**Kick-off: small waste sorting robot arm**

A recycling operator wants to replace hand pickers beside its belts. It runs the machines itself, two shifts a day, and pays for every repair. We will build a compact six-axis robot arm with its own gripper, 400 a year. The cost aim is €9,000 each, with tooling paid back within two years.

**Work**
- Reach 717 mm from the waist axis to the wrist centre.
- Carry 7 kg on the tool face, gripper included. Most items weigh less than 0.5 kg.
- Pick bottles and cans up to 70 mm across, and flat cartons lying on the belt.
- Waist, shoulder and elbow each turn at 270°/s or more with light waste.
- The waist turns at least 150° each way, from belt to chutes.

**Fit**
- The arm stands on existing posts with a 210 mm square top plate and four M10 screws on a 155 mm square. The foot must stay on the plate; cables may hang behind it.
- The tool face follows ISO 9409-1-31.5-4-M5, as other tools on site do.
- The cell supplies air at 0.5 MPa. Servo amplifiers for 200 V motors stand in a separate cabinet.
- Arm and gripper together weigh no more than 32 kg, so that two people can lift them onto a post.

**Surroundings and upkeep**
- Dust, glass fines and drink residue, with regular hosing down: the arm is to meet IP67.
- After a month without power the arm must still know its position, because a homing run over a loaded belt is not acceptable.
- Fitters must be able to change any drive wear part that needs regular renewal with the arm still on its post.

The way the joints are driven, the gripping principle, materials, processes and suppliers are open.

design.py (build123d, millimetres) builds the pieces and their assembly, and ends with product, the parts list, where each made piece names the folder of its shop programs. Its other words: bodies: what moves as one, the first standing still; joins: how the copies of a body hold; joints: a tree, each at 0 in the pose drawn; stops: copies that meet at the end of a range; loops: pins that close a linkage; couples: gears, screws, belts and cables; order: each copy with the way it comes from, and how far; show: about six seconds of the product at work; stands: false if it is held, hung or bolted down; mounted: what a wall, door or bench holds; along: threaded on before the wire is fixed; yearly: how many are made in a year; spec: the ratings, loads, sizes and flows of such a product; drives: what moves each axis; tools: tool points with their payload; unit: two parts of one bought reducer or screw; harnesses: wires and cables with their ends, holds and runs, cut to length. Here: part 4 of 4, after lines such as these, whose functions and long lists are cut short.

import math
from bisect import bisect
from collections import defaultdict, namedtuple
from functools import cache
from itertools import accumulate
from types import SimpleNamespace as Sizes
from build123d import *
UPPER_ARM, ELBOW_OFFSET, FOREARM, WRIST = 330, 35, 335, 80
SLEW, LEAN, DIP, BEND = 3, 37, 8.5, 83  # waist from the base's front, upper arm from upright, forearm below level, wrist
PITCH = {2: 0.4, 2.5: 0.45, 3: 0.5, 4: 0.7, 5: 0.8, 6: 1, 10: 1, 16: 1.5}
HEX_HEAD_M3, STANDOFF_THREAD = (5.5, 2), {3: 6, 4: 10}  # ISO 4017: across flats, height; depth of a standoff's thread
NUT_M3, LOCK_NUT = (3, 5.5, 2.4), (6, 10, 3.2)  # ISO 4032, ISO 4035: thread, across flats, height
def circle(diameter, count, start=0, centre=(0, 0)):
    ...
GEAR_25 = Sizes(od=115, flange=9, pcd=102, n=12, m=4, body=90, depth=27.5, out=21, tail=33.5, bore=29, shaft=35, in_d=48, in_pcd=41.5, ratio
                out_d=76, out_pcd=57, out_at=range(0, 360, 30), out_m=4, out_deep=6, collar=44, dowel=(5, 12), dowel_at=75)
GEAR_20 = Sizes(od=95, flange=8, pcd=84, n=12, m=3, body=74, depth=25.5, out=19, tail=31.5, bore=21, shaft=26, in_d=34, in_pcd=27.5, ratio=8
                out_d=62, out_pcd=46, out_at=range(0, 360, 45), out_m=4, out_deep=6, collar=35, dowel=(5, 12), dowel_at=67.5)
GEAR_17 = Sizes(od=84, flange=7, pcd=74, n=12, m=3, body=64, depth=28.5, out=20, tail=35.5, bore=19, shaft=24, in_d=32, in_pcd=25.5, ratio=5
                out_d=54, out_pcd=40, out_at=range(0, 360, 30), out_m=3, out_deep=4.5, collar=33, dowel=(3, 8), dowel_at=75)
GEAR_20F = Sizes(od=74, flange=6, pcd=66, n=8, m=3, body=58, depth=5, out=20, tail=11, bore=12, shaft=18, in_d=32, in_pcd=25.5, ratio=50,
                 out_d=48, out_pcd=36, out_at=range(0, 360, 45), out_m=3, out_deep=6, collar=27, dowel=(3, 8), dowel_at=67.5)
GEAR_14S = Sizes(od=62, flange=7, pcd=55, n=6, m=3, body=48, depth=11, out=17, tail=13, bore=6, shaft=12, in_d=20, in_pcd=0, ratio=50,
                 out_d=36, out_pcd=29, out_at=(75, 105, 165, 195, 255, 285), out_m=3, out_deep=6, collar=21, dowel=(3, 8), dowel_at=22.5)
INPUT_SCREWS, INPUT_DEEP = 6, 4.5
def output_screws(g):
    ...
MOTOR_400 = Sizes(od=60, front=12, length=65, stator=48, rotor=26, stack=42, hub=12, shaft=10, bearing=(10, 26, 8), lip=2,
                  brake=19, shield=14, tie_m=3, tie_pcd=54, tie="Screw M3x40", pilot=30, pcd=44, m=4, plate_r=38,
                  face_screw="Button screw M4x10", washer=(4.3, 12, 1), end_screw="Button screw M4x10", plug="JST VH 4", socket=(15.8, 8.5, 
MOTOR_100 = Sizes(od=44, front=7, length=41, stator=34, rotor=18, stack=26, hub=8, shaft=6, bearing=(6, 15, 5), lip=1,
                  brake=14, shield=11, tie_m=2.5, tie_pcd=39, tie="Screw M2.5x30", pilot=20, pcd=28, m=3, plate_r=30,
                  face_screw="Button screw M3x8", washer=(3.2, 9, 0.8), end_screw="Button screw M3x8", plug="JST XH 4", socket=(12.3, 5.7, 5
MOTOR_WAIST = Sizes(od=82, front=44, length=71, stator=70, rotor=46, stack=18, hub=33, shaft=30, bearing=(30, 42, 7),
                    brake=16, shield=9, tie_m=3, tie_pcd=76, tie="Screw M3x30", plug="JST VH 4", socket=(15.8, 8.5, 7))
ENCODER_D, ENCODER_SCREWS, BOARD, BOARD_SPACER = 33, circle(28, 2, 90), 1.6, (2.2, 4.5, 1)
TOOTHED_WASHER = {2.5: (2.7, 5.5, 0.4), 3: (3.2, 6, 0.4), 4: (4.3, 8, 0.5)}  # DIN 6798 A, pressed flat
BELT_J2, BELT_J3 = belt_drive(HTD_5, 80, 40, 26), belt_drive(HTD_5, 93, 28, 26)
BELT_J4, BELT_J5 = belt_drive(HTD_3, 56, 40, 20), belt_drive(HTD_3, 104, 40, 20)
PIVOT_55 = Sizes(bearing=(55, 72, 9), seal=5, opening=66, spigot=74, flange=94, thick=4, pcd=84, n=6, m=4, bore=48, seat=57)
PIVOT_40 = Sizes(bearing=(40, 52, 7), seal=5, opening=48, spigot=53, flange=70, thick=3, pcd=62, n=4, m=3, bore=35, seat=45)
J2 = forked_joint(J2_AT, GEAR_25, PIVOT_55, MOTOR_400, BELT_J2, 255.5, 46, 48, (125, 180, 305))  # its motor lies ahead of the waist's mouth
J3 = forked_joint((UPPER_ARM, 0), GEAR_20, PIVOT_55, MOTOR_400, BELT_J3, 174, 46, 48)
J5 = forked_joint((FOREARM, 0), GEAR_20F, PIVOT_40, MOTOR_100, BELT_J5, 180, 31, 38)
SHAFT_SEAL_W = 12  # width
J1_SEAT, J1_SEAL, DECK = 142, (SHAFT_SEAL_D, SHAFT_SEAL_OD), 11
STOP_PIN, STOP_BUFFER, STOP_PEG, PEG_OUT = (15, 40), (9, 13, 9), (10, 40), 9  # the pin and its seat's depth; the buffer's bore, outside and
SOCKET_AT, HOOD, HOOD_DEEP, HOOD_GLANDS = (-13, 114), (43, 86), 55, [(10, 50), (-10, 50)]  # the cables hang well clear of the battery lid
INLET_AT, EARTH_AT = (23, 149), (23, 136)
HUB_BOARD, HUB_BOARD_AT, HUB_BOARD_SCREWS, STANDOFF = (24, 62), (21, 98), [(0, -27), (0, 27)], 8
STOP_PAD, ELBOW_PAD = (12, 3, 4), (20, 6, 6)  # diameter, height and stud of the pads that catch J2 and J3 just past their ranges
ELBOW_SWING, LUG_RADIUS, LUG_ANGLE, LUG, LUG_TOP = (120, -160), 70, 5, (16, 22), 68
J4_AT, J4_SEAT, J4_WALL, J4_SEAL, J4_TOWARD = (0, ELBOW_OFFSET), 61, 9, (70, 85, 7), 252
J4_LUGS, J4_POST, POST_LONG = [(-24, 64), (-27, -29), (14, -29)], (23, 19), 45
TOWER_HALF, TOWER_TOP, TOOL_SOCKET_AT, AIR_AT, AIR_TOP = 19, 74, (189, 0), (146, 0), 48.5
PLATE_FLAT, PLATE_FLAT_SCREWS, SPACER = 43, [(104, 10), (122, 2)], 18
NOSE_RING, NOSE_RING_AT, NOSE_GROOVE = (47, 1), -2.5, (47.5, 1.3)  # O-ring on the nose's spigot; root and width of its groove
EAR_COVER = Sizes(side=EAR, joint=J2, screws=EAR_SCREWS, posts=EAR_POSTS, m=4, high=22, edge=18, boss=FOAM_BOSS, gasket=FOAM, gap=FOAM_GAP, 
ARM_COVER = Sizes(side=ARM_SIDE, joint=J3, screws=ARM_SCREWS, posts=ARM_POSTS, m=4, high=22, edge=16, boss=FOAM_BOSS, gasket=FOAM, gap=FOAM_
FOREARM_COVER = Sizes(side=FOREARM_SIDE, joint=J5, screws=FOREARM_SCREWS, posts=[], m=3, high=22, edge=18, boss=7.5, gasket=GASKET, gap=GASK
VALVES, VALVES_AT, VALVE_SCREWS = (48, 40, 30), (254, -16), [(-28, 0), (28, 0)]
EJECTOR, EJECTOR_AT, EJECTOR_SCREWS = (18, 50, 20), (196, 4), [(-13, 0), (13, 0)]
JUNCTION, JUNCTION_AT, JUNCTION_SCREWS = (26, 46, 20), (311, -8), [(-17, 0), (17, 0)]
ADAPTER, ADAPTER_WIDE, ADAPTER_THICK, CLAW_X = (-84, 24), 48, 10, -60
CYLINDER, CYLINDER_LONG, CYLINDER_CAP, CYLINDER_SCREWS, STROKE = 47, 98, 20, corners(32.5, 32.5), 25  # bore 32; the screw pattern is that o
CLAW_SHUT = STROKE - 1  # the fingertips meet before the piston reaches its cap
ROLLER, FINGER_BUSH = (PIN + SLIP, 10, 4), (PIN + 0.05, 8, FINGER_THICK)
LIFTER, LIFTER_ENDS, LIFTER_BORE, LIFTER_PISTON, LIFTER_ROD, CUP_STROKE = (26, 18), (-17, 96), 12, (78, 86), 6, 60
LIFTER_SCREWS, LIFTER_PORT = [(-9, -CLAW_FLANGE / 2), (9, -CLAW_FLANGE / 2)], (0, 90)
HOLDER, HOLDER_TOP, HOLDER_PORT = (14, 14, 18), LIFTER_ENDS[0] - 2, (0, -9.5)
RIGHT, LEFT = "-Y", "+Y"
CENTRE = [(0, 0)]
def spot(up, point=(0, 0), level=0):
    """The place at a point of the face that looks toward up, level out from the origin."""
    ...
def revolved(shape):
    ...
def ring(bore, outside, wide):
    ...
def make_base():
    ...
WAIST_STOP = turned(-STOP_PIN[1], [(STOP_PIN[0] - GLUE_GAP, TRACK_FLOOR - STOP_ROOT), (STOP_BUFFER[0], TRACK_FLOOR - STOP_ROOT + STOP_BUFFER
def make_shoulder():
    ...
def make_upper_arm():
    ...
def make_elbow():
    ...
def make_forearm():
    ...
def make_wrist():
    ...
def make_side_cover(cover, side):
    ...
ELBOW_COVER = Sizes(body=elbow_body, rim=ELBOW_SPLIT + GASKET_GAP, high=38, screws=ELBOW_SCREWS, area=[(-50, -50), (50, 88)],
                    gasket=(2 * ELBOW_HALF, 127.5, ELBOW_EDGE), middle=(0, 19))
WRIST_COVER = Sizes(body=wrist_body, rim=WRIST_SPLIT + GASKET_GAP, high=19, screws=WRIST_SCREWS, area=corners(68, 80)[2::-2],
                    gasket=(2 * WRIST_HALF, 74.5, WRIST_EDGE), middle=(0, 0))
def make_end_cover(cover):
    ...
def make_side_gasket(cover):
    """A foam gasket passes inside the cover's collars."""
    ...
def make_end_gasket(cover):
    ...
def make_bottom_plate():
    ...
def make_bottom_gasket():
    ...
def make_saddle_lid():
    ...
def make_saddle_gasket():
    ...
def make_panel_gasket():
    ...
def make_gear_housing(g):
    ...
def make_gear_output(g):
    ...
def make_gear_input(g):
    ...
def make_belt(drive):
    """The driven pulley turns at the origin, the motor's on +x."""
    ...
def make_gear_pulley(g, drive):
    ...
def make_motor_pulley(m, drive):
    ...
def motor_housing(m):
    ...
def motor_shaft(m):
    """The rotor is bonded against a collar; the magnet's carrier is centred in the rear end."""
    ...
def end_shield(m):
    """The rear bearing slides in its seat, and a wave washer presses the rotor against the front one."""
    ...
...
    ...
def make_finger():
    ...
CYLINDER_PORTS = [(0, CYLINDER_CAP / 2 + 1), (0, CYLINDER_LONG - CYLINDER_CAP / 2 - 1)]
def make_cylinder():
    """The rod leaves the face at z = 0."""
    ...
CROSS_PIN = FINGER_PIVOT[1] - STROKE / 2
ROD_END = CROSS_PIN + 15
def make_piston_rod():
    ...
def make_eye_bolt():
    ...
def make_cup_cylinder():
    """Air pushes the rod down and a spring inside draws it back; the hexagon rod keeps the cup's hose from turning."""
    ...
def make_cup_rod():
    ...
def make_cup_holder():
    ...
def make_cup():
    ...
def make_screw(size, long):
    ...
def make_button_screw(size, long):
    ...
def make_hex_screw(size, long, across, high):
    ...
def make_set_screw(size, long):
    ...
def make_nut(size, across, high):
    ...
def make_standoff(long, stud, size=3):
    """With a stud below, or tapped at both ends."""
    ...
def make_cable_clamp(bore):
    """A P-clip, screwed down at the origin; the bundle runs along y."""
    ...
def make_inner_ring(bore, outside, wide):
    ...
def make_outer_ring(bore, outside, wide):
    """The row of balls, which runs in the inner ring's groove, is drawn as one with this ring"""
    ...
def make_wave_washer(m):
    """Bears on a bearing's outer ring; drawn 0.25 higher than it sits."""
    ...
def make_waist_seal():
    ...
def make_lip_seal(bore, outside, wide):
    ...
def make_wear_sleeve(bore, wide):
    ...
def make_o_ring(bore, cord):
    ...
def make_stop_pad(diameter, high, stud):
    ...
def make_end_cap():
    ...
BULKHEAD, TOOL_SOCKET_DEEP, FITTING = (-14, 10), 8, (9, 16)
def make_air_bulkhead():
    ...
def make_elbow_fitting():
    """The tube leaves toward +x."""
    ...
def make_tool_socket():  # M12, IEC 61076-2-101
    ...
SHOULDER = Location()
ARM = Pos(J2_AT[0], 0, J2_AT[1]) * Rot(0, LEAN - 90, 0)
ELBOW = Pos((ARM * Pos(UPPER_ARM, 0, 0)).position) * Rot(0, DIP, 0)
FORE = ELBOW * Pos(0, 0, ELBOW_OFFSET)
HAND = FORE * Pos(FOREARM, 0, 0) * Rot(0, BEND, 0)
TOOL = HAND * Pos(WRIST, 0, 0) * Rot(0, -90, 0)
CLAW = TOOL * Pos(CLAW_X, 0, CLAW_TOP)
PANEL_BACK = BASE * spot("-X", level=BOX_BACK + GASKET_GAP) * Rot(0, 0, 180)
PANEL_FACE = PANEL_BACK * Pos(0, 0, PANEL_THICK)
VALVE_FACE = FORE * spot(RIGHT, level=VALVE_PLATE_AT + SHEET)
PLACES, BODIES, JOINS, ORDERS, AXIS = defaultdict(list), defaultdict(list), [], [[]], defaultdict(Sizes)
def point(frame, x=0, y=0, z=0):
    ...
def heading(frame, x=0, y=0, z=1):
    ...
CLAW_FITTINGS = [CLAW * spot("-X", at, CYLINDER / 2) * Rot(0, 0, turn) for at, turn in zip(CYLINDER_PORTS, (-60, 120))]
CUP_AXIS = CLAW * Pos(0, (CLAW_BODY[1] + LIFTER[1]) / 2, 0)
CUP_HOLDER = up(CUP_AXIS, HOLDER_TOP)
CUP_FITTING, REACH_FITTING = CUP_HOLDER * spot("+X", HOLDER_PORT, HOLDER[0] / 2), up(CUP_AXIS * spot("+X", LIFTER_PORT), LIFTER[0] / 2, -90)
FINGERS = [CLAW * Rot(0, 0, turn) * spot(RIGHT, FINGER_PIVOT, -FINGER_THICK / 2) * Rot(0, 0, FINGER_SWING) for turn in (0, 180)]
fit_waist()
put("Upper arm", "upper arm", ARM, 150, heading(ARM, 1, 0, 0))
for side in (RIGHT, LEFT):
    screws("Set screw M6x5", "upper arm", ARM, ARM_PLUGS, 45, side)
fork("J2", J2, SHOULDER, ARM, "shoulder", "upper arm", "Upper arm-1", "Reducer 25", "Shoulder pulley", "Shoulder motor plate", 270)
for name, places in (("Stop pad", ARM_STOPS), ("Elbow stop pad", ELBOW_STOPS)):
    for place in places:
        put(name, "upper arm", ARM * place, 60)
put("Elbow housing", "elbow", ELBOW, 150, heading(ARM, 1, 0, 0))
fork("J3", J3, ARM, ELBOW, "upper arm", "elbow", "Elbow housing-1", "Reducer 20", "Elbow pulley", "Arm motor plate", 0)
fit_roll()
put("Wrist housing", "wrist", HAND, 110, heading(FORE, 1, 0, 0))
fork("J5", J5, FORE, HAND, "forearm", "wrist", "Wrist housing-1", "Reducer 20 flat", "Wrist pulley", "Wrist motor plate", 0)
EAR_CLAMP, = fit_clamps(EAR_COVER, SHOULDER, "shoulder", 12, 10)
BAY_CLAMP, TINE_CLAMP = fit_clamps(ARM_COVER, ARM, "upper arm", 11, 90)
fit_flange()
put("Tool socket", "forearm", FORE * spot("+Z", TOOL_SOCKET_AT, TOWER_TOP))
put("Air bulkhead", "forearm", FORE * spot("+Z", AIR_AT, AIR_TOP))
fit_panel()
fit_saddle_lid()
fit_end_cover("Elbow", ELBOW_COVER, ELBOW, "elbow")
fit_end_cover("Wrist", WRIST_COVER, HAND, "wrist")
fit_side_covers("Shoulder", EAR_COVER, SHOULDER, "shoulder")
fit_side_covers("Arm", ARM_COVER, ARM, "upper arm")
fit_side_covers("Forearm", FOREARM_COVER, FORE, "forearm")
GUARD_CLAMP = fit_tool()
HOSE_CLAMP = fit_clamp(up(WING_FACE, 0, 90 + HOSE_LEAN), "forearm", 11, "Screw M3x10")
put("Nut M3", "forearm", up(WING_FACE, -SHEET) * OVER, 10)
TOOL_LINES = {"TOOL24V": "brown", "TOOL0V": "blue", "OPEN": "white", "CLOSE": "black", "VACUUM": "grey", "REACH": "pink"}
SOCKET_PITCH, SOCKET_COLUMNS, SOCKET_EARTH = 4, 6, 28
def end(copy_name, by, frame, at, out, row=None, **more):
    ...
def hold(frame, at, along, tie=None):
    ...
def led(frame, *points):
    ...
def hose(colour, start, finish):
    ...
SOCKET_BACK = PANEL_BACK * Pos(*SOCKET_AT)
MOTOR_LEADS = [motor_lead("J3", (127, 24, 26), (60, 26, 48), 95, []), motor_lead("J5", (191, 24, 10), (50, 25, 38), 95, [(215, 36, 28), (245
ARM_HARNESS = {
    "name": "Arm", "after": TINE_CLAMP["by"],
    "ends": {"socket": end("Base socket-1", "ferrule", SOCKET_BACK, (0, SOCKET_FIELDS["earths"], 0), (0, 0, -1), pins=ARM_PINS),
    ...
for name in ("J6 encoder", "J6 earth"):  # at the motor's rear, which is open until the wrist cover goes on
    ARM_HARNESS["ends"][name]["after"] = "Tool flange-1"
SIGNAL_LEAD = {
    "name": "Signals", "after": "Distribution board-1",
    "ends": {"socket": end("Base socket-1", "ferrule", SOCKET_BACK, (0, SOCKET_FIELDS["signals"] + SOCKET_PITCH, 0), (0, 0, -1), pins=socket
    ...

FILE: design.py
EARTH_LEAD = {
    "name": "Earth", "after": "Distribution board-1",
    "ends": {"socket": end("Base socket-1", "ferrule", SOCKET_BACK, (0, SOCKET_EARTH, 0), (0, 0, -1)),
             "stud": end("Toothed washer M4-1", "ring M4", PANEL_BACK, (*EARTH_AT, -TOOTHED_WASHER[4][2]), (-1, 0, 0), (0, 0, -1))},
    "runs": [["socket", 36, "stud"]], "wires": [["PE", "socket.1", "stud.1", "AWG18 flex green-yellow"]]}

AT_VALVES, AT_EJECTOR, AT_JUNCTION = (VALVE_FACE * Pos(*at) for at in (VALVES_AT, EJECTOR_AT, JUNCTION_AT))


def port(copy_name, frame, size, at, way):
    """A push-in port on the upper (1) or lower (-1) side of a unit."""
    return end(copy_name, "fitting", frame, (at[0], way * (size[1] / 2 + PORT_HIGH), at[1]), (0, way, 0))


def lead(name, start, finish, long, points, cable):
    return {"name": name, "ends": {"a": start, "b": finish}, "runs": [["a", long, *points, "b"]], "cables": [cable]}


TOOL_CABLE = {"kind": "6x0.14 PUR cable", "d": 4.6, "from": "a", "to": "b",
              "cores": [[net, str(k + 1), str(k + 1), colour, 0.3] for k, (net, colour) in enumerate(TOOL_LINES.items())]}
TOOL_LEADS = [
    lead("Tool cable", end("Tool socket-1", "M12 8", FORE, (*TOOL_SOCKET_AT, TOWER_TOP + 6), (0, 0, 1), exit=heading(FORE, 1, 0, 0)),
         end("Junction box-1", "lead", AT_JUNCTION, (0, JUNCTION[1] / 2, 10), (0, 1, 0)), 223, led(FORE, (275, -33, 108), (308, -81, 70)), TOOL_CABLE),
    lead("Valve cable", end("Junction box-1", "mould", AT_JUNCTION, (0, -JUNCTION[1] / 2, 10), (0, -1, 0)),
         end("Valve terminal-1", "lead", AT_VALVES, (14, -VALVES[1] / 2, 12), (0, -1, 0)), 70, [], TOOL_CABLE),
    lead("Air feed", end("Air bulkhead-1", "fitting", FORE, (*AIR_AT, AIR_TOP + BULKHEAD[1]), (0, 0, 1)),
         port("Valve terminal-1", AT_VALVES, VALVES, VALVE_PORTS[3], 1), 266, led(FORE, (172, -27, 116), (240, -90, 100)), hose("black", "a", "b")),
    lead("Ejector feed", port("Valve terminal-1", AT_VALVES, VALVES, VALVE_PORTS[0], -1),
         port("Vacuum ejector-1", AT_EJECTOR, EJECTOR, EJECTOR_PORTS[0], -1), 75, [], hose("black", "a", "b"))]
CLAW_HOSES = {  # the loop on the far side is as long as the wrist's whole range needs
    "name": "Claw hoses",
    "ends": {**{name: port("Valve terminal-1", AT_VALVES, VALVES, at, 1) for name, at in zip(("open", "close", "reach"), VALVE_PORTS)},
             "vacuum": port("Vacuum ejector-1", AT_EJECTOR, EJECTOR, EJECTOR_PORTS[0], 1),
             **{name: end(f"Elbow fitting-{k + 1}", "fitting", place, (FITTING[1], 0, FITTING[0]), (1, 0, 0))
                for k, (name, place) in enumerate(zip(("rod side", "cap side", "cup cylinder", "cup"), (*CLAW_FITTINGS, REACH_FITTING, CUP_FITTING)))}},
    "holds": {"gather": HOSE_CLAMP, "guard": GUARD_CLAMP,
              "claw": hold(CLAW, (-23.5, 19.5, 62), (-0.3, -0.5, -1), "Claw cylinder-1")},
    "runs": [["open", 50, "gather"], ["close", 53, "gather"], ["reach", 59, "gather"],
             ["vacuum", 125, *led(FORE, (197, -100, 56), (208, -122, 52), (224, -120, 32), (232, -102, 40)), "gather"],
             {"via": ["gather", 745, *led(FORE, (245, 0, 125), (290, 120, 80), (340, 170, -60), (365, 100, -190)), "guard"], "cover": "white spiral"},
             {"via": ["guard", 142, *led(TOOL, (-45, 48, -55), (-74, 47, -25)), "claw"], "cover": "white spiral"},
             ["claw", 42, "rod side"], ["claw", 104, *led(CLAW, (-35, 6, 38), (-40, -20, 36), (-36, -25, 56)), "cap side"],
             ["guard", 43, "cup cylinder"], ["guard", 230, *led(CLAW, (40, 62, 72), (22, 92, 20)), "cup"]],
    "cables": [hose("red", "open", "cap side"), hose("blue", "close", "rod side"), hose("red", "reach", "cup cylinder"), hose("black", "vacuum", "cup")]}
CONTROLLER_CABLES = [
    lead(f"{name} cable", end("Cable hood-1", "mould", PANEL_FACE * Pos(*SOCKET_AT), (x, -GLAND_END, z), (0, -1, 0)),
         {"by": "open", "at": point(PANEL_FACE, 124, 8, -18 - x), "out": heading(PANEL_FACE, -1, 0, 1)}, long, [],
         {"kind": f"ready-made robot {name.lower()} cable", "d": 11, "from": "a", "to": "b"}) for name, long, (x, z) in zip(("Power", "Signal"), (181, 195), HOOD_GLANDS)]
HARNESSES = [ARM_HARNESS, *MOTOR_LEADS, SIGNAL_LEAD, EARTH_LEAD, *TOOL_LEADS, CLAW_HOSES, *CONTROLLER_CABLES]

# ================================================================ assembly
def copies(name, piece):
    return [place * piece for place in PLACES[name]]


if __name__ == "__main__":
    assembly = Compound(children=[
        *copies("Base", make_base()),  # Base
        *copies("Stop pin", revolved(WAIST_STOP)),  # Stop pin
        *copies("Stop buffer", ring(*STOP_BUFFER)),  # Stop buffer
        *copies("Stop peg", ring(0, *STOP_PEG)),  # Stop peg
        *copies("Reducer 25 housing", make_gear_housing(GEAR_25)),  # Reducer 25 housing
        *copies("Reducer 25 output", make_gear_output(GEAR_25)),  # Reducer 25 output
        *copies("Reducer 25 input", make_gear_input(GEAR_25)),  # Reducer 25 input
        *copies("Waist motor shaft", revolved(WAIST_SHAFT)),  # Waist motor shaft
        *copies("Screw M3x8", make_screw(3, 8)),  # Screw M3x8
        *copies("Waist motor rotor", ring(MOTOR_WAIST.hub, MOTOR_WAIST.rotor, MOTOR_WAIST.stack)),  # Waist motor rotor
        *copies("Waist motor housing", revolved(WAIST_HOUSING)),  # Waist motor housing
        *copies("Waist motor stator", make_stator(MOTOR_WAIST)),  # Waist motor stator
        *copies("Waist motor brake", make_brake_body(MOTOR_WAIST)),  # Waist motor brake
        *copies("Waist motor brake disc", make_brake_disc(MOTOR_WAIST)),  # Waist motor brake disc
        *copies("Bearing 30 inner ring", make_inner_ring(*MOTOR_WAIST.bearing)),  # Bearing 30 inner ring
        *copies("Bearing 30 outer ring", make_outer_ring(*MOTOR_WAIST.bearing)),  # Bearing 30 outer ring
        *copies("Wave washer 42", make_wave_washer(MOTOR_WAIST)),  # Wave washer 42
        *copies("Waist motor end shield", revolved(WAIST_SHIELD)),  # Waist motor end shield
        *copies("Screw M3x30", make_screw(3, 30)),  # Screw M3x30
        *copies("Toothed washer M3", ring(*TOOTHED_WASHER[3])),  # Toothed washer M3
        *copies("Waist encoder ring", make_encoder_ring()),  # Waist encoder ring
        *copies("Waist encoder reader", make_encoder_reader()),  # Waist encoder reader
        *copies("Screw M3x12", make_screw(3, 12)),  # Screw M3x12
        *copies("Screw M4x20", make_screw(4, 20)),  # Screw M4x20
        *copies("Waist seal", make_waist_seal()),  # Waist seal
        *copies("Shoulder", make_shoulder()),  # Shoulder
        *copies("Waist sleeve", make_wear_sleeve(J1_SEAL[0], SHAFT_SEAL_W + 1)),  # Waist sleeve
        *copies("Screw M4x12", make_screw(4, 12)),  # Screw M4x12
        *copies("Waist liner", revolved(WAIST_LINER)),  # Waist liner
        *copies("Liner guide", make_liner_guide()),  # Liner guide
        *copies("Saddle gasket", make_saddle_gasket()),  # Saddle gasket
        *copies("Saddle lid", make_saddle_lid()),  # Saddle lid
        *copies("Hexagon screw M3x8", make_hex_screw(3, 8, *HEX_HEAD_M3)),  # Hexagon screw M3x8
        *copies("Button screw M3x8", make_button_screw(3, 8)),  # Button screw M3x8
        *copies("Upper arm", make_upper_arm()),  # Upper arm
        *copies("Set screw M6x5", make_set_screw(6, 5)),  # Set screw M6x5
        *copies("Screw M4x16", make_screw(4, 16)),  # Screw M4x16
        *copies("Bearing 55 inner ring", make_inner_ring(*PIVOT_55.bearing)),  # Bearing 55 inner ring
        *copies("Bearing 55 outer ring", make_outer_ring(*PIVOT_55.bearing)),  # Bearing 55 outer ring
        *copies("Pivot seal", make_lip_seal(*PIVOT_55.bearing[:2], PIVOT_55.seal)),  # Pivot seal
        *copies("Arm pivot", revolved(pivot_shaft(J2))),  # Arm pivot
        *copies("Shoulder pulley", make_gear_pulley(GEAR_25, BELT_J2)),  # Shoulder pulley
        *copies("Arm motor housing", revolved(motor_housing(MOTOR_400))),  # Arm motor housing
        *copies("Bearing 6000 inner ring", make_inner_ring(*MOTOR_400.bearing)),  # Bearing 6000 inner ring
        *copies("Bearing 6000 outer ring", make_outer_ring(*MOTOR_400.bearing)),  # Bearing 6000 outer ring
        *copies("Arm motor shaft", revolved(motor_shaft(MOTOR_400))),  # Arm motor shaft
        *copies("Arm motor rotor", ring(MOTOR_400.hub, MOTOR_400.rotor, MOTOR_400.stack)),  # Arm motor rotor
        *copies("Arm motor stator", make_stator(MOTOR_400)),  # Arm motor stator
        *copies("Arm motor brake", make_brake_body(MOTOR_400)),  # Arm motor brake
        *copies("Arm motor brake disc", make_brake_disc(MOTOR_400)),  # Arm motor brake disc
        *copies("Wave washer 26", make_wave_washer(MOTOR_400)),  # Wave washer 26
        *copies("Arm motor end shield", revolved(end_shield(MOTOR_400))),  # Arm motor end shield
        *copies("Screw M3x40", make_screw(3, 40)),  # Screw M3x40
        *copies("Encoder magnet", make_encoder_magnet()),  # Encoder magnet
        *copies("Board spacer", ring(*BOARD_SPACER)),  # Board spacer
        *copies("Encoder board", make_encoder_board()),  # Encoder board
        *copies("Screw M2x6", make_screw(2, 6)),  # Screw M2x6
        *copies("Shoulder motor plate", make_motor_plate(J2)),  # Shoulder motor plate
        *copies("Arm motor plate", make_motor_plate(J3)),  # Arm motor plate
        *copies("Button screw M4x10", make_button_screw(4, 10)),  # Button screw M4x10
        *copies("Motor pulley 26T", make_motor_pulley(MOTOR_400, BELT_J2)),  # Motor pulley 26T
        *copies("Pulley washer M4", ring(*MOTOR_400.washer)),  # Pulley washer M4
        *copies("Screw M4x10", make_screw(4, 10)),  # Screw M4x10
        *copies("J2 belt", make_belt(BELT_J2)),  # J2 belt
        *copies("Elbow housing", make_elbow()),  # Elbow housing
        *copies("Reducer 20 housing", make_gear_housing(GEAR_20)),  # Reducer 20 housing
        *copies("Reducer 20 output", make_gear_output(GEAR_20)),  # Reducer 20 output
        *copies("Reducer 20 input", make_gear_input(GEAR_20)),  # Reducer 20 input
        *copies("Screw M3x14", make_screw(3, 14)),  # Screw M3x14
        *copies("Elbow pulley", make_gear_pulley(GEAR_20, BELT_J3)),  # Elbow pulley
        *copies("J3 belt", make_belt(BELT_J3)),  # J3 belt
        *copies("Reducer 17 housing", make_gear_housing(GEAR_17)),  # Reducer 17 housing
        *copies("Reducer 17 output", make_gear_output(GEAR_17)),  # Reducer 17 output
        *copies("Reducer 17 input", make_gear_input(GEAR_17)),  # Reducer 17 input
        *copies("Dowel 3x8", ring(0, 3, 8)),  # Dowel 3x8
        *copies("Roll seal", make_lip_seal(*J4_SEAL)),  # Roll seal
        *copies("Wrist pulley", make_gear_pulley(GEAR_17, BELT_J4)),  # Wrist pulley
        *copies("Wrist motor housing", revolved(motor_housing(MOTOR_100))),  # Wrist motor housing
        *copies("Bearing 696 inner ring", make_inner_ring(*MOTOR_100.bearing)),  # Bearing 696 inner ring
        *copies("Bearing 696 outer ring", make_outer_ring(*MOTOR_100.bearing)),  # Bearing 696 outer ring
        *copies("Wrist motor shaft", revolved(motor_shaft(MOTOR_100))),  # Wrist motor shaft
        *copies("Wrist motor rotor", ring(MOTOR_100.hub, MOTOR_100.rotor, MOTOR_100.stack)),  # Wrist motor rotor
        *copies("Wrist motor stator", make_stator(MOTOR_100)),  # Wrist motor stator
        *copies("Wrist motor brake", make_brake_body(MOTOR_100)),  # Wrist motor brake
        *copies("Wrist motor brake disc", make_brake_disc(MOTOR_100)),  # Wrist motor brake disc
        *copies("Wave washer 15", make_wave_washer(MOTOR_100)),  # Wave washer 15
        *copies("Wrist motor end shield", revolved(end_shield(MOTOR_100))),  # Wrist motor end shield
        *copies("Screw M2.5x30", make_screw(2.5, 30)),  # Screw M2.5x30
        *copies("Toothed washer M2.5", ring(*TOOTHED_WASHER[2.5])),  # Toothed washer M2.5
        *copies("Screw M2.5x6", make_screw(2.5, 6)),  # Screw M2.5x6
        *copies("Roll motor plate", make_roll_motor_plate()),  # Roll motor plate
        *copies("Motor pulley 20T", make_motor_pulley(MOTOR_100, BELT_J4)),  # Motor pulley 20T
        *copies("Pulley washer M3", ring(*MOTOR_100.washer)),  # Pulley washer M3
        *copies("Tie post", make_standoff(POST_LONG, 0)),  # Tie post
        *copies("J4 belt", make_belt(BELT_J4)),  # J4 belt
        *copies("Forearm", make_forearm()),  # Forearm
        *copies("Roll sleeve", make_wear_sleeve(J4_SEAL[0], J4_SEAL[2] + 0.5)),  # Roll sleeve
        *copies("Screw M3x10", make_screw(3, 10)),  # Screw M3x10
        *copies("Roll liner", revolved(ROLL_LINER)),  # Roll liner
        *copies("Forearm end cap", make_end_cap()),  # Forearm end cap
        *copies("Wrist housing", make_wrist()),  # Wrist housing
        *copies("Reducer 20 flat housing", make_gear_housing(GEAR_20F)),  # Reducer 20 flat housing
        *copies("Reducer 20 flat output", make_gear_output(GEAR_20F)),  # Reducer 20 flat output
        *copies("Reducer 20 flat input", make_gear_input(GEAR_20F)),  # Reducer 20 flat input
        *copies("Bearing 40 inner ring", make_inner_ring(*PIVOT_40.bearing)),  # Bearing 40 inner ring
        *copies("Bearing 40 outer ring", make_outer_ring(*PIVOT_40.bearing)),  # Bearing 40 outer ring
        *copies("Wrist seal", make_lip_seal(*PIVOT_40.bearing[:2], PIVOT_40.seal)),  # Wrist seal
        *copies("Wrist pivot", revolved(pivot_shaft(J5))),  # Wrist pivot
        *copies("Wrist motor plate", make_motor_plate(J5)),  # Wrist motor plate
        *copies("J5 belt", make_belt(BELT_J5)),  # J5 belt
        *copies("Cable clamp 11", make_cable_clamp(11)),  # Cable clamp 11
        *copies("Cable clamp 12", make_cable_clamp(12)),  # Cable clamp 12
        *copies("Screw M3x6", make_screw(3, 6)),  # Screw M3x6
        *copies("Wrist nose", revolved(NOSE)),  # Wrist nose
        *copies("Nose O-ring", make_o_ring(*NOSE_RING)),  # Nose O-ring
        *copies("Reducer 14 short housing", make_gear_housing(GEAR_14S)),  # Reducer 14 short housing
        *copies("Reducer 14 short output", make_gear_output(GEAR_14S)),  # Reducer 14 short output
        *copies("Reducer 14 short input", make_gear_input(GEAR_14S)),  # Reducer 14 short input
        *copies("Tool flange", revolved(TOOL_FLANGE)),  # Tool flange
        *copies("Tool socket", make_tool_socket()),  # Tool socket
        *copies("Air bulkhead", make_air_bulkhead()),  # Air bulkhead
        *copies("Stop pad", make_stop_pad(*STOP_PAD)),  # Stop pad
        *copies("Elbow stop pad", make_stop_pad(*ELBOW_PAD)),  # Elbow stop pad
        *copies("Panel gasket", make_panel_gasket()),  # Panel gasket
        *copies("Connector panel", make_panel()),  # Connector panel
        *copies("Base socket", make_base_socket()),  # Base socket
        *copies("Screw M4x8", make_screw(4, 8)),  # Screw M4x8
        *copies("Toothed washer M4", ring(*TOOTHED_WASHER[4])),  # Toothed washer M4
        *copies("Screw M4x6", make_screw(4, 6)),  # Screw M4x6
        *copies("Standoff M3x8", make_standoff(STANDOFF, 4)),  # Standoff M3x8
        *copies("Distribution board", make_hub_board()),  # Distribution board
        *copies("Battery case", make_battery_case()),  # Battery case
        *copies("Cell", make_cell()),  # Cell
        *copies("Battery lid", make_battery_lid()),  # Battery lid
        *copies("Cable hood", make_hood()),  # Cable hood
        *copies("Hood latch", make_hood_latch()),  # Hood latch
        *copies("Bottom gasket", make_bottom_gasket()),  # Bottom gasket
        *copies("Bottom plate", make_bottom_plate()),  # Bottom plate
        *copies("Elbow gasket", make_end_gasket(ELBOW_COVER)),  # Elbow gasket
        *copies("Elbow cover", make_end_cover(ELBOW_COVER)),  # Elbow cover
        *copies("Wrist gasket", make_end_gasket(WRIST_COVER)),  # Wrist gasket
        *copies("Wrist cover", make_end_cover(WRIST_COVER)),  # Wrist cover
        *copies("Shoulder gasket", make_side_gasket(EAR_COVER)),  # Shoulder gasket
        *copies("Shoulder cover right", make_side_cover(EAR_COVER, RIGHT)),  # Shoulder cover right
        *copies("Shoulder cover left", make_side_cover(EAR_COVER, LEFT)),  # Shoulder cover left
        *copies("Arm gasket", make_side_gasket(ARM_COVER)),  # Arm gasket
        *copies("Arm cover right", make_side_cover(ARM_COVER, RIGHT)),  # Arm cover right
        *copies("Arm cover left", make_side_cover(ARM_COVER, LEFT)),  # Arm cover left
        *copies("Forearm gasket", make_side_gasket(FOREARM_COVER)),  # Forearm gasket
        *copies("Forearm cover", make_side_cover(FOREARM_COVER, RIGHT)),  # Forearm cover
        *copies("Spacer 5x18", ring(3.2, 5, SPACER)),  # Spacer 5x18
        *copies("Valve plate", make_valve_plate()),  # Valve plate
        *copies("Screw M3x35", make_screw(3, 35)),  # Screw M3x35
        *copies("Bright screw M3x8", make_button_screw(3, 8)),  # Bright screw M3x8
        *copies("Valve terminal", make_valves()),  # Valve terminal
        *copies("Vacuum ejector", make_ejector()),  # Vacuum ejector
        *copies("Junction box", make_junction_box()),  # Junction box
        *copies("Claw cylinder", make_cylinder()),  # Claw cylinder
        *copies("Piston rod", make_piston_rod()),  # Piston rod
        *copies("Eye bolt", make_eye_bolt()),  # Eye bolt
        *copies("Lock nut M6", make_nut(*LOCK_NUT)),  # Lock nut M6
        *copies("Dowel 6x14", ring(0, 6, 14)),  # Dowel 6x14
        *copies("Finger roller", ring(*ROLLER)),  # Finger roller
        *copies("Finger", make_finger()),  # Finger
        *copies("Finger bush", ring(*FINGER_BUSH)),  # Finger bush
        *copies("Claw body", make_claw_body()),  # Claw body
        *copies("Dowel 6x28", ring(0, 6, 28)),  # Dowel 6x28
        *copies("Screw M6x16", make_screw(6, 16)),  # Screw M6x16
        *copies("Cup cylinder", make_cup_cylinder()),  # Cup cylinder
        *copies("Cup rod", make_cup_rod()),  # Cup rod
        *copies("Screw M4x25", make_screw(4, 25)),  # Screw M4x25
        *copies("Cup holder", make_cup_holder()),  # Cup holder
        *copies("Suction cup", make_cup()),  # Suction cup
        *copies("Elbow fitting", make_elbow_fitting()),  # Elbow fitting
        *copies("Tool adapter", make_adapter()),  # Tool adapter
        *copies("Dowel 5x12", ring(0, 5, 12)),  # Dowel 5x12
        *copies("Screw M5x16", make_screw(5, 16)),  # Screw M5x16
        *copies("Tool guard", make_guard()),  # Tool guard
        *copies("Nut M3", make_nut(*NUT_M3)),  # Nut M3
        *copies("Bright screw M4x10", make_button_screw(4, 10)),  # Bright screw M4x10
        *copies("Guard stay", make_standoff(ADAPTER_WIDE, 0, 4)),  # Guard stay
    ])

CAST, BAR, PLATE = "aluminium A356", "aluminium 6061-T6", "aluminium 5052-H32"  # castings are ordered in the T6 temper, which the foundry gives them before they are machined
SPONGE = "foam"  # closed-cell EPDM
YELLOW, GREY = "#f0d21e paint", "#707072 paint"


def made(folder, material, finish):
    return {"folder": folder, "material": material, "finish": finish}


def bought(name, material, finish, grams, threaded=(), **more):
    return {"bought": name, "material": material, "finish": finish, "grams": grams, **({"threads": threaded} if threaded else {}), **more}


def threads(points, size, start, end, male=False, side="+Z"):
    return [{"male": male, "d": size, "pitch": PITCH[size], "from": point(spot(side, at, start)), "to": point(spot(side, at, end))} for at in points]


def output_threads(g):
    return threads(output_screws(g), g.out_m, g.out, g.out - g.out_deep)


def input_threads(g):
    return threads(circle(g.in_pcd, INPUT_SCREWS), 3, -g.tail, INPUT_DEEP - g.tail)


def hinge(name, on, moves, frame, travel=None):
    return {"name": name, "type": "hinge", "on": on, "moves": moves, "at": point(frame), "axis": heading(frame), **({"range": travel} if travel else {})}


CYLINDER_THREADS = (threads(CYLINDER_SCREWS, 6, 0, 14) + threads(CYLINDER_SCREWS, 6, CYLINDER_LONG, CYLINDER_LONG - 14)
                    + threads(CYLINDER_PORTS, 5, CYLINDER / 2, CYLINDER / 2 - 6, side="-X"))
HOLDER_THREADS = (threads(CENTRE, 5, 0, -6.3) + threads(CENTRE, 5, -HOLDER[2], 5.3 - HOLDER[2])
                  + threads([HOLDER_PORT], 5, HOLDER[0] / 2, 1.5, side="+X"))
FOLD = LEAN - DIP - 90  # the forearm's angle from the line of the upper arm
# Axis: frame, range from the pose drawn, reducer ratio, continuous and peak torque, speed.
# Continuous torque is the lesser of the reducer's limit and motor x belt x reducer x 0.7:
#   J1 1.25 x 80 -> 70; J2 1.27 x 123 -> 109 (reducer 113); J3 1.27 x 86 -> 77 (reducer 61); J4, J5 0.3 x 100 -> 21; J6 0.3 x 50 -> 10 (reducer 9)
# The brakes give J2 160 N m, 1.5 times its full load and under its peak, and J3 112 N m, under that reducer's momentary limit of 165
# The ranges are the bare arm's; the controller also bars the poses in which the offset claw, or the rolled forearm folded right back, would meet a link
MAIN_AXES = {"J1": (SHOULDER, [-170 - SLEW, 170 - SLEW], GEAR_25.ratio, 70, 178, 370),
             "J2": (ARM * spot(LEFT), [-100 - LEAN, 145 - LEAN], GEAR_25.ratio, 109, 178, 310),
             "J3": (ELBOW * spot(LEFT), [FOLD - swing for swing in ELBOW_SWING], GEAR_20.ratio, 61, 96, 410),
             "J4": (FORE * spot("+X"), [-190, 190], GEAR_17.ratio, 21, 44, 450),
             "J5": (HAND * spot(LEFT), [-125 - BEND, 125 - BEND], GEAR_20F.ratio, 21, 39, 450),
             "J6": (HAND * spot("+X", level=WRIST), [-360, 360], GEAR_14S.ratio, 9, 23, 1000)}
BELTED = ("J2", "J3", "J4", "J5")
FINGER_BODIES = list(zip(("front finger", "rear finger"), FINGERS))

product = {
    "name": "Six-axis waste sorting robot arm",
    "yearly": 400,
    "pieces": {
        "Base": made("base", CAST, GREY),
        "Stop pin": made("stop_pin", "steel C45", "zinc steel"),
        "Stop buffer": bought("polyurethane buffer sleeve 9 x 13 x 9, 90 Shore A", "polyurethane", "black plastic", 0.75),
        "Stop peg": bought("hardened dowel pin 10 x 40, ISO 8734", "bearing steel", "bright steel", 24.5),
        "Reducer 25 housing": bought("strain wave reducer, hollow unit 25, 80 to 1, 82 N m at 2000 rpm, 113 N m continuous, bore 29", "alloy steel", "grey steel", 1428),
        "Reducer 25 output": bought("strain wave reducer, hollow unit 25, 80 to 1, 82 N m at 2000 rpm, 113 N m continuous, bore 29", "bearing steel", "bright steel", 420, output_threads(GEAR_25)),
        "Reducer 25 input": bought("strain wave reducer, hollow unit 25, 80 to 1, 82 N m at 2000 rpm, 113 N m continuous, bore 29", "alloy steel", "bright steel", 200, input_threads(GEAR_25)),
        "Waist motor shaft": made("waist_motor_shaft", "steel C45", "bright steel"),
        "Screw M3x8": {"bought": "ISO4762 M3x8", "finish": "blackened steel"},
        "Waist motor rotor": bought("frameless servo motor 70 x 18, 200 V, 500 W, 1.25 N m, to 5000 rpm", "steel and magnets", "grey steel", 105),
        "Waist motor housing": made("waist_motor_housing", BAR, "aluminium"),
        "Waist motor stator": bought("frameless servo motor 70 x 18, 200 V, 500 W, 1.25 N m, to 5000 rpm", "electrical steel and copper", "copper", 330),
        "Waist motor brake": bought("spring-applied ring brake 1.5 N m, 24 V, 82 x 16", "mild steel S235", "blackened steel", 370),
        "Waist motor brake disc": bought("spring-applied ring brake 1.5 N m, 24 V, 82 x 16", "steel hub, disc with linings", "grey steel", 35),
        "Bearing 30 inner ring": bought("sealed thin section ball bearing 30 x 42 x 7", "bearing steel", "bright steel", 9),
        "Bearing 30 outer ring": bought("sealed thin section ball bearing 30 x 42 x 7", "bearing steel", "bright steel", 17),
        "Wave washer 42": bought("wave washer to preload a ball bearing in a 42 mm bore", "spring steel", "blackened steel", 0.42, flexible=True),
        "Waist motor end shield": made("waist_motor_end_shield", BAR, "aluminium"),
        "Screw M3x30": {"bought": "ISO4762 M3x30", "finish": "blackened steel"},
        "Toothed washer M3": bought("toothed lock washer DIN 6798 A M3", "spring steel", "zinc steel", 0.06),
        "Waist encoder ring": bought("magnetic encoder ring and reader 41, bore 30, absolute 17 bit, turn counter with battery input, 5 V", "steel", "grey steel", 27),
        "Waist encoder reader": bought("magnetic encoder ring and reader 41, bore 30, absolute 17 bit, turn counter with battery input, 5 V", "plastic", "black plastic", 6),
        "Screw M3x12": {"bought": "ISO4762 M3x12", "finish": "blackened steel"},
        "Screw M4x20": {"bought": "ISO4762 M4x20", "finish": "blackened steel"},
        "Waist seal": bought("rotary shaft seal 100 x 120 x 12, type AS with dust lip, nbr", "rubber", "black rubber", 91.2),
        "Shoulder": made("shoulder", CAST, YELLOW),
        "Waist sleeve": bought("hardened and ground wear sleeve for a 100 mm shaft, 13 wide", "stainless steel", "stainless steel", 9),
        "Screw M4x12": {"bought": "ISO4762 M4x12", "finish": "blackened steel"},
        "Waist liner": made("waist_liner", "acetal (POM)", "white plastic"),
        "Liner guide": made("liner_guide", PLATE, "aluminium"),
        "Saddle gasket": made("saddle_gasket", "rubber NBR", "black rubber"),
        "Saddle lid": made("saddle_lid", "mild steel S235", YELLOW),
        "Hexagon screw M3x8": {"bought": "ISO4017 M3x8", "finish": "blackened steel"},
        "Button screw M3x8": {"bought": "ISO7380 M3x8", "finish": "blackened steel"},
        "Upper arm": made("upper_arm", CAST, YELLOW),
        "Set screw M6x5": {"bought": "ISO4026 M6x5", "finish": "blackened steel"},
        "Screw M4x16": {"bought": "ISO4762 M4x16", "finish": "blackened steel"},
        "Bearing 55 inner ring": bought("sealed thin section ball bearing 55 x 72 x 9", "bearing steel", "bright steel", 28),
        "Bearing 55 outer ring": bought("sealed thin section ball bearing 55 x 72 x 9", "bearing steel", "bright steel", 55),
        "Pivot seal": bought("rotary shaft seal 55 x 72 x 5, type AS with dust lip, nbr", "rubber NBR", "black rubber", 11),
        "Arm pivot": made("arm_pivot", "aluminium 7075-T6", "aluminium"),
        "Shoulder pulley": made("shoulder_pulley", BAR, "aluminium"),
        "Arm motor housing": made("arm_motor_housing", BAR, "aluminium"),
        "Bearing 6000 inner ring": {"bought": "BEARING 6000"},
        "Bearing 6000 outer ring": {"bought": "BEARING 6000"},
        "Arm motor shaft": made("arm_motor_shaft", "steel C45", "bright steel"),

        "Arm motor rotor": bought("frameless servo motor 48 x 42, 200 V, 400 W, 1.27 N m, to 6500 rpm", "steel and magnets", "grey steel", 140),
        "Arm motor stator": bought("frameless servo motor 48 x 42, 200 V, 400 W, 1.27 N m, to 6500 rpm", "electrical steel and copper", "copper", 430),
        "Arm motor brake": bought("spring-applied brake 1.3 N m, 24 V, 60 x 19", "mild steel S235", "blackened steel", 310),
        "Arm motor brake disc": bought("spring-applied brake 1.3 N m, 24 V, 60 x 19", "steel hub, disc with linings", "grey steel", 20),
        "Wave washer 26": bought("wave washer to preload a ball bearing in a 26 mm bore", "spring steel", "blackened steel", 0.26, flexible=True),
        "Arm motor end shield": made("arm_motor_end_shield", BAR, "aluminium"),
        "Screw M3x40": {"bought": "ISO4762 M3x40", "finish": "blackened steel"},
        "Encoder magnet": bought("diametric encoder magnet 6 x 2.5 in an aluminium carrier with a 3 mm stub", "neodymium and aluminium", "nickel", 0.9),
        "Board spacer": bought("insulating washer 2.2 x 4.5 x 1", "PA6", "white plastic", 0.014),
        "Encoder board": made("encoder_board", "FR4", "green plastic"),
        "Screw M2x6": {"bought": "ISO4762 M2x6", "finish": "blackened steel"},
        "Shoulder motor plate": made("shoulder_motor_plate", BAR, "aluminium"),
        "Arm motor plate": made("arm_motor_plate", BAR, "aluminium"),
        "Button screw M4x10": {"bought": "ISO7380 M4x10", "finish": "blackened steel"},
        "Motor pulley 26T": bought("timing pulley HTD 5M, 26 teeth, 9 mm belt, D-bore 10", "aluminium 6061", "aluminium", 35),
        "Pulley washer M4": bought("large washer ISO 7093 M4", "steel", "zinc steel", 0.8),
        "Screw M4x10": {"bought": "ISO4762 M4x10", "finish": "blackened steel"},
        "J2 belt": bought("timing belt round-tooth 5 mm, 9 wide, endless, 400 long, 80 teeth", "rubber", "black rubber", 14, flexible=True),
        "Elbow housing": made("elbow_housing", CAST, YELLOW),
        "Reducer 20 housing": bought("strain wave reducer, hollow unit 20, 80 to 1, 44 N m at 2000 rpm, 61 N m continuous, bore 21", "alloy steel", "grey steel", 920),
        "Reducer 20 output": bought("strain wave reducer, hollow unit 20, 80 to 1, 44 N m at 2000 rpm, 61 N m continuous, bore 21", "bearing steel", "bright steel", 270, output_threads(GEAR_20)),
        "Reducer 20 input": bought("strain wave reducer, hollow unit 20, 80 to 1, 44 N m at 2000 rpm, 61 N m continuous, bore 21", "alloy steel", "bright steel", 120, input_threads(GEAR_20)),
        "Screw M3x14": {"bought": "ISO4762 M3x14", "finish": "blackened steel"},
        "Elbow pulley": made("elbow_pulley", BAR, "aluminium"),
        "J3 belt": bought("timing belt round-tooth 5 mm, 9 wide, endless, 465 long, 93 teeth", "rubber", "black rubber", 16, flexible=True),
        "Reducer 17 housing": bought("strain wave reducer, hollow unit 17, 50 to 1, 21 N m, bore 19", "alloy steel", "grey steel", 720),
        "Reducer 17 output": bought("strain wave reducer, hollow unit 17, 50 to 1, 21 N m, bore 19", "bearing steel", "bright steel", 205, output_threads(GEAR_17)),
        "Reducer 17 input": bought("strain wave reducer, hollow unit 17, 50 to 1, 21 N m, bore 19", "alloy steel", "bright steel", 100, input_threads(GEAR_17)),
        "Dowel 3x8": {"bought": "ISO2338 3x8"},
        "Roll seal": bought("rotary shaft seal 70 x 85 x 7, type AS with dust lip, nbr", "rubber NBR", "black rubber", 16),
        "Wrist pulley": made("wrist_pulley", BAR, "aluminium"),
        "Wrist motor housing": made("wrist_motor_housing", BAR, "aluminium"),
        "Bearing 696 inner ring": {"bought": "BEARING 696"},
        "Bearing 696 outer ring": {"bought": "BEARING 696"},
        "Wrist motor shaft": made("wrist_motor_shaft", "steel C45", "bright steel"),
        "Wrist motor rotor": bought("frameless servo motor 34 x 26, 200 V, 100 W, 0.3 N m, to 8500 rpm", "steel and magnets", "grey steel", 40),
        "Wrist motor stator": bought("frameless servo motor 34 x 26, 200 V, 100 W, 0.3 N m, to 8500 rpm", "electrical steel and copper", "copper", 140),
        "Wrist motor brake": bought("spring-applied brake 0.35 N m, 24 V, 44 x 14", "mild steel S235", "blackened steel", 115),
        "Wrist motor brake disc": bought("spring-applied brake 0.35 N m, 24 V, 44 x 14", "steel hub, disc with linings", "grey steel", 9),
        "Wave washer 15": bought("wave washer to preload a ball bearing in a 15 mm bore", "spring steel", "blackened steel", 0.15, flexible=True),
        "Wrist motor end shield": made("wrist_motor_end_shield", BAR, "aluminium"),
        "Screw M2.5x30": {"bought": "ISO4762 M2.5x30", "finish": "blackened steel"},
        "Toothed washer M2.5": bought("toothed lock washer DIN 6798 A M2.5", "spring steel", "zinc steel", 0.05),
        "Screw M2.5x6": {"bought": "ISO4762 M2.5x6", "finish": "blackened steel"},
        "Roll motor plate": made("roll_motor_plate", BAR, "aluminium"),
        "Motor pulley 20T": bought("timing pulley HTD 3M, 20 teeth, 9 mm belt, D-bore 6", "aluminium 6061", "aluminium", 6.5),
        "Pulley washer M3": bought("large washer ISO 7093 M3", "steel", "zinc steel", 0.35),
        "Tie post": bought("hexagon standoff M3 x 45, tapped at both ends", "steel", "zinc steel", 8, threads(CENTRE, 3, 0, 6) + threads(CENTRE, 3, POST_LONG, POST_LONG - 6)),
        "J4 belt": bought("timing belt round-tooth 3 mm, 9 wide, endless, 168 long, 56 teeth", "rubber", "black rubber", 3.4, flexible=True),
        "Forearm": made("forearm", CAST, YELLOW),
        "Roll sleeve": bought("hardened and ground wear sleeve for a 70 mm shaft, 7.5 wide", "stainless steel", "stainless steel", 3.7),
        "Screw M3x10": {"bought": "ISO4762 M3x10", "finish": "blackened steel"},
        "Roll liner": made("roll_liner", "acetal (POM)", "white plastic"),
        "Forearm end cap": bought("sealing end cap 47 x 7, nbr on steel", "rubber NBR", "black rubber", 14),
        "Wrist housing": made("wrist_housing", CAST, YELLOW),
        "Reducer 20 flat housing": bought("strain wave reducer, flat unit 20, 50 to 1, 17 N m at 2000 rpm, 24 N m continuous", "alloy steel", "grey steel", 305),
        "Reducer 20 flat output": bought("strain wave reducer, flat unit 20, 50 to 1, 17 N m at 2000 rpm, 24 N m continuous", "bearing steel", "bright steel", 190, output_threads(GEAR_20F)),
        "Reducer 20 flat input": bought("strain wave reducer, flat unit 20, 50 to 1, 17 N m at 2000 rpm, 24 N m continuous", "alloy steel", "bright steel", 58, input_threads(GEAR_20F)),
        "Bearing 40 inner ring": bought("sealed thin section ball bearing 40 x 52 x 7", "bearing steel", "bright steel", 11),
        "Bearing 40 outer ring": bought("sealed thin section ball bearing 40 x 52 x 7", "bearing steel", "bright steel", 22),
        "Wrist seal": bought("rotary shaft seal 40 x 52 x 5, type AS with dust lip, nbr", "rubber NBR", "black rubber", 6),
        "Wrist pivot": made("wrist_pivot", "aluminium 7075-T6", "aluminium"),
        "Wrist motor plate": made("wrist_motor_plate", BAR, "aluminium"),
        "J5 belt": bought("timing belt round-tooth 3 mm, 9 wide, endless, 312 long, 104 teeth", "rubber", "black rubber", 6.2, flexible=True),
        "Cable clamp 11": bought("P-clip for an 11 mm bundle, M3", "PA6", "black plastic", 1),
        "Cable clamp 12": bought("P-clip for a 12 mm bundle, M3", "PA6", "black plastic", 1.1),
        "Screw M3x6": {"bought": "ISO4762 M3x6", "finish": "blackened steel"},
        "Wrist nose": made("wrist_nose", BAR, "black paint"),
        "Nose O-ring": {"bought": "ORING 47x1"},
        "Reducer 14 short housing": bought("strain wave reducer, cup unit 14 for a motor shaft, 50 to 1, 7 N m at 2000 rpm, 9 N m continuous", "alloy steel", "blackened steel", 270),
        "Reducer 14 short output": bought("strain wave reducer, cup unit 14 for a motor shaft, 50 to 1, 7 N m at 2000 rpm, 9 N m continuous", "bearing steel", "bright steel", 85, output_threads(GEAR_14S)),
        "Reducer 14 short input": bought("strain wave reducer, cup unit 14 for a motor shaft, 50 to 1, 7 N m at 2000 rpm, 9 N m continuous", "alloy steel", "bright steel", 28),
        "Tool flange": made("tool_flange", "stainless steel 303", "stainless steel"),
        "Tool socket": bought("M12 panel socket, 8 pins, M16 thread, with leads", "brass", "nickel", 18, threads(CENTRE, 16, 0, -TOOL_SOCKET_DEEP, True)),
        "Air bulkhead": bought("push-in bulkhead union M10 x 1 for 4 mm tube", "brass", "nickel", 12, threads(CENTRE, 10, 0, -8, True)),
        "Stop pad": bought("polyurethane stop pad 12 x 3 on a steel M4 stud", "polyurethane and steel", "black plastic", 1.2, threads(CENTRE, STOP_PAD[2], 0, -STOP_PAD[2], True)),
        "Elbow stop pad": bought("polyurethane stop pad 20 x 6 on a steel M6 stud", "polyurethane and steel", "black plastic", 5.5, threads(CENTRE, ELBOW_PAD[2], 0, -ELBOW_PAD[2], True)),
        "Panel gasket": made("panel_gasket", "rubber NBR", "black rubber"),
        "Connector panel": made("connector_panel", "mild steel S235", GREY),
        "Base socket": bought("sealed heavy-duty connector, size 10 B, 24 pins of 250 V 10 A, 36 signal pins and earth", "die-cast aluminium and PC", "grey paint", 100),
        "Screw M4x8": {"bought": "ISO4762 M4x8", "finish": "blackened steel"},
        "Toothed washer M4": bought("toothed lock washer DIN 6798 A M4", "spring steel", "zinc steel", 0.14),
        "Screw M4x6": {"bought": "ISO4762 M4x6", "finish": "blackened steel"},
        "Standoff M3x8": bought("hexagon standoff M3 x 8, with stud", "brass", "nickel", 1.6, threads(CENTRE, 3, 0, -4, True) + threads(CENTRE, 3, STANDOFF, STANDOFF - 6)),
        "Distribution board": made("distribution_board", "FR4", "green plastic"),
        "Battery case": bought("sealed panel battery case for 4 AA cells, 6 V, with leads", "ABS", "black plastic", 26),
        "Cell": {"bought": "CELL AA"},
        "Battery lid": bought("sealed panel battery case for 4 AA cells, 6 V, with leads", "ABS", "grey plastic", 8),
        "Cable hood": bought("sealed heavy-duty connector, size 10 B, 24 pins of 250 V 10 A, 36 signal pins and earth", "die-cast aluminium and PC", "grey paint", 240),
        "Hood latch": bought("locking lever for a heavy-duty connector, size 10 B", "PC", "black plastic", 5),
        "Bottom gasket": made("bottom_gasket", "rubber NBR", "black rubber"),
        "Bottom plate": made("bottom_plate", PLATE, "aluminium"),
        "Elbow gasket": made("elbow_gasket", "rubber NBR", "black rubber"),
        "Elbow cover": made("elbow_cover", CAST, YELLOW),
        "Wrist gasket": made("wrist_gasket", "rubber NBR", "black rubber"),
        "Wrist cover": made("wrist_cover", CAST, YELLOW),
        "Shoulder gasket": made("shoulder_gasket", SPONGE, "black rubber"),
        "Shoulder cover right": made("shoulder_cover_right", CAST, YELLOW),
        "Shoulder cover left": made("shoulder_cover_left", CAST, YELLOW),
        "Arm gasket": made("arm_gasket", SPONGE, "black rubber"),
        "Arm cover right": made("arm_cover_right", CAST, YELLOW),
        "Arm cover left": made("arm_cover_left", CAST, YELLOW),
        "Forearm gasket": made("forearm_gasket", "rubber NBR", "black rubber"),
        "Forearm cover": made("forearm_cover", CAST, YELLOW),
        "Spacer 5x18": bought("spacer sleeve 3.2 x 5 x 18", "steel", "zinc steel", 1.6),
        "Valve plate": made("valve_plate", PLATE, "aluminium"),
        "Screw M3x35": {"bought": "ISO4762 M3x35", "finish": "blackened steel"},
        "Bright screw M3x8": {"bought": "ISO7380 M3x8", "finish": "zinc steel"},
        "Valve terminal": bought("valve terminal, four 3/2 solenoid valves 24 V 1 W, silenced exhaust, 4 mm ports", "aluminium and PBT", "dark grey plastic", 150),
        "Vacuum ejector": bought("vacuum ejector with filter, 70 kPa, 4 mm ports", "aluminium", "aluminium", 50),
        "Junction box": bought("sensor and actuator junction box, 24 V", "PBT", "light grey plastic", 40),
        "Claw cylinder": bought("tie-rod air cylinder 32 x 25, double acting", "aluminium", "aluminium", 270, CYLINDER_THREADS),
        "Piston rod": bought("tie-rod air cylinder 32 x 25, double acting", "steel and aluminium", "bright steel", 100, threads(CENTRE, 6, ROD_END, ROD_END + 14)),
        "Eye bolt": bought("eye bolt DIN 444 M6 x 25", "steel", "zinc steel", 10, threads(CENTRE, 6, 8, 25, True)),
        "Lock nut M6": bought("thin nut ISO 4035 M6", "steel", "zinc steel", 1.5, threads(CENTRE, 6, 0, LOCK_NUT[2])),
        "Dowel 6x14": bought("hardened dowel pin 6 x 14, ISO 8734", "bearing steel", "bright steel", 3.1),
        "Finger roller": bought("hardened roller 6 x 10 x 4, greased", "bearing steel", "bright steel", 1.6),
        "Finger": made("finger", "aluminium 7075-T6", "aluminium"),
        "Finger bush": bought("dry-running polymer plain bush 6 x 8 x 15", "acetal (POM)", "dark grey plastic", 0.5),
        "Claw body": made("claw_body", BAR, "aluminium"),
        "Dowel 6x28": {"bought": "ISO2338 6x28"},
        "Screw M6x16": {"bought": "ISO4762 M6x16", "finish": "blackened steel"},
        "Cup cylinder": bought("block air cylinder 12 x 60, single acting, spring return, hexagon rod", "aluminium", "aluminium", 115,
                               threads([LIFTER_PORT], 5, LIFTER[0] / 2, LIFTER[0] / 2 - 6, side="+X")),
        "Cup rod": bought("block air cylinder 12 x 60, single acting, spring return, hexagon rod", "stainless steel", "bright steel", 30, threads(CENTRE, 5, HOLDER_TOP, HOLDER_TOP - 5, True)),
        "Screw M4x25": {"bought": "ISO4762 M4x25", "finish": "blackened steel"},
        "Cup holder": bought("vacuum cup holder M5 with a side port", "aluminium", "aluminium", 8, HOLDER_THREADS),
        "Suction cup": bought("vacuum bellows cup 30 with M5 nipple", "rubber NBR", "light grey rubber", 6, threads(CENTRE, 5, 0, -4, True)),
        "Elbow fitting": bought("push-in swivel elbow M5 for 4 mm tube", "PBT and brass", "black plastic", 4, threads(CENTRE, 5, 0, -4, True)),
        "Tool adapter": made("tool_adapter", BAR, "aluminium"),
        "Dowel 5x12": {"bought": "ISO2338 5x12"},
        "Screw M5x16": {"bought": "ISO4762 M5x16", "finish": "blackened steel"},
        "Tool guard": made("tool_guard", PLATE, "aluminium"),
        "Nut M3": {"bought": "ISO4032 M3"},
        "Bright screw M4x10": {"bought": "ISO7380 M4x10", "finish": "zinc steel"},
        "Guard stay": bought("hexagon standoff M4 x 48, tapped at both ends", "aluminium", "aluminium", 4.8,
                             threads(CENTRE, 4, 0, STANDOFF_THREAD[4]) + threads(CENTRE, 4, ADAPTER_WIDE, ADAPTER_WIDE - STANDOFF_THREAD[4])),
    },
    "bodies": dict(BODIES),
    # Every screw has medium thread locker, which also seals the threads that are tapped through, and the flanges of
    # reducers and pivots, and the wear sleeves, have liquid gasket. Seals and the end cap are sold oversize, but drawn at their bores' size
    "joins": JOINS,
    "joints": [*[hinge(name, AXIS[name].on, AXIS[name].moves, frame, travel) for name, (frame, travel, *_) in MAIN_AXES.items()],
               *[hinge(f"{name} input", AXIS[name].on, f"{name} input", AXIS[name].frame) for name in MAIN_AXES],
               *[hinge(f"{name} motor", AXIS[name].on, f"{name} motor", AXIS[name].motor_frame) for name in BELTED],
               {"name": "claw", "type": "slide", "on": "flange", "moves": "piston", "at": point(CLAW), "axis": heading(CLAW), "range": [0, CLAW_SHUT]},
               {"name": "cup", "type": "slide", "on": "flange", "moves": "cup", "at": point(CUP_AXIS), "axis": heading(CUP_AXIS, z=-1), "range": [0, CUP_STROKE]},
               *[hinge(name, "flange", name, place) for name, place in FINGER_BODIES]],
    "stops": [{"joint": "claw", "at": 0, "between": ["Piston rod-1", "Claw cylinder-1"]}, {"joint": "claw", "at": CLAW_SHUT, "between": ["Finger-1", "Finger-2"]},
              *[{"joint": "cup", "at": at, "between": ["Cup rod-1", "Cup cylinder-1"]} for at in (0, CUP_STROKE)]],
    "loops": [{"between": [name, "piston"], "type": "slot", "at": point(CLAW, z=CROSS_PIN), "axis": heading(place), "along": heading(place, 1, 0, 0)}
              for name, place in FINGER_BODIES],
    "couples": [*[{"follows": f"{name} input", "drive": name, "ratio": -ratio, "between": [AXIS[name].input, AXIS[name].output], "unit": True}
                  for name, (_, _, ratio, *_) in MAIN_AXES.items()],
                *[{"follows": f"{name} motor", "drive": f"{name} input", "between": [AXIS[name].driver, AXIS[name].driven], "belt": AXIS[name].belt}
                  for name in BELTED]],
    "drives": [*[{"joint": name, "by": [AXIS[name].stator, AXIS[name].rotor], "rated": rated, "peak": peak, "speed": speed, "brake": True}
                 for name, (*_, rated, peak, speed) in MAIN_AXES.items()],
               {"joint": "claw", "by": ["Claw cylinder-1", "Piston rod-1"], "rated": 345, "peak": 400, "speed": 200},  # closing and opening at 0.5 MPa; about 80 N a jaw, down to shut
               {"joint": "cup", "by": ["Cup cylinder-1", "Cup rod-1"], "rated": 40, "peak": 48, "speed": 300}],  # 56 N of air, less the spring
    "tools": [{"on": "Tool flange-1", "at": point(TOOL), "payload_kg": 7}],  # the 7 kg include the claw, which is here carried on top of them
    "harnesses": HARNESSES,
    "order": ORDERS[0],
    "show": [{"move": {"J1": -25, "J2": 4, "J3": 48, "J5": -54, "J6": 40}, "seconds": 1.2},
             {"move": {"claw": CLAW_SHUT}, "seconds": 0.4},
             {"move": {"J1": -15, "J2": -18, "J3": 18, "J5": -2}, "seconds": 0.9},
             {"move": {"J1": 60, "J2": 12, "J3": -28, "J4": 35, "J5": -35, "J6": -60}, "seconds": 1.4},
             {"move": {"claw": 0}, "seconds": 0.4},
             {"move": {"J1": -5, "J2": 4, "J3": 44, "J5": -48, "J4": 0, "J6": 0, "cup": CUP_STROKE}, "seconds": 1.2},
             {"move": {name: 0 for name in MAIN_AXES}, "seconds": 1},
             {"move": {"cup": 0}, "seconds": 0.3}],
    "stands": False,
    "mounted": ["Base-1"],
    "spec": {"grams": 27000,  # 25 kg of arm, and an estimated 2 kg of claw, valves, plug and hoses
             "ip": 67, "mates": [["Tool flange-1", "PCD 31.5"], ["Base-1", "holes 155"]],
             "loads": [{"on": "Tool flange-1", "newtons": 210, "way": [0, 0, -1], "at": point(TOOL)}],  # 7 kg at 3 g
             # The cup's passage is at 0.7 bar below the air outside
             "flows": [{"of": "air", "bar": 0.7, "in": point(CUP_HOLDER, z=-HOLDER[2] - 4), "out": point(CUP_FITTING, FITTING[1] - 2, 0, FITTING[0]), "bore": 2}]},
}
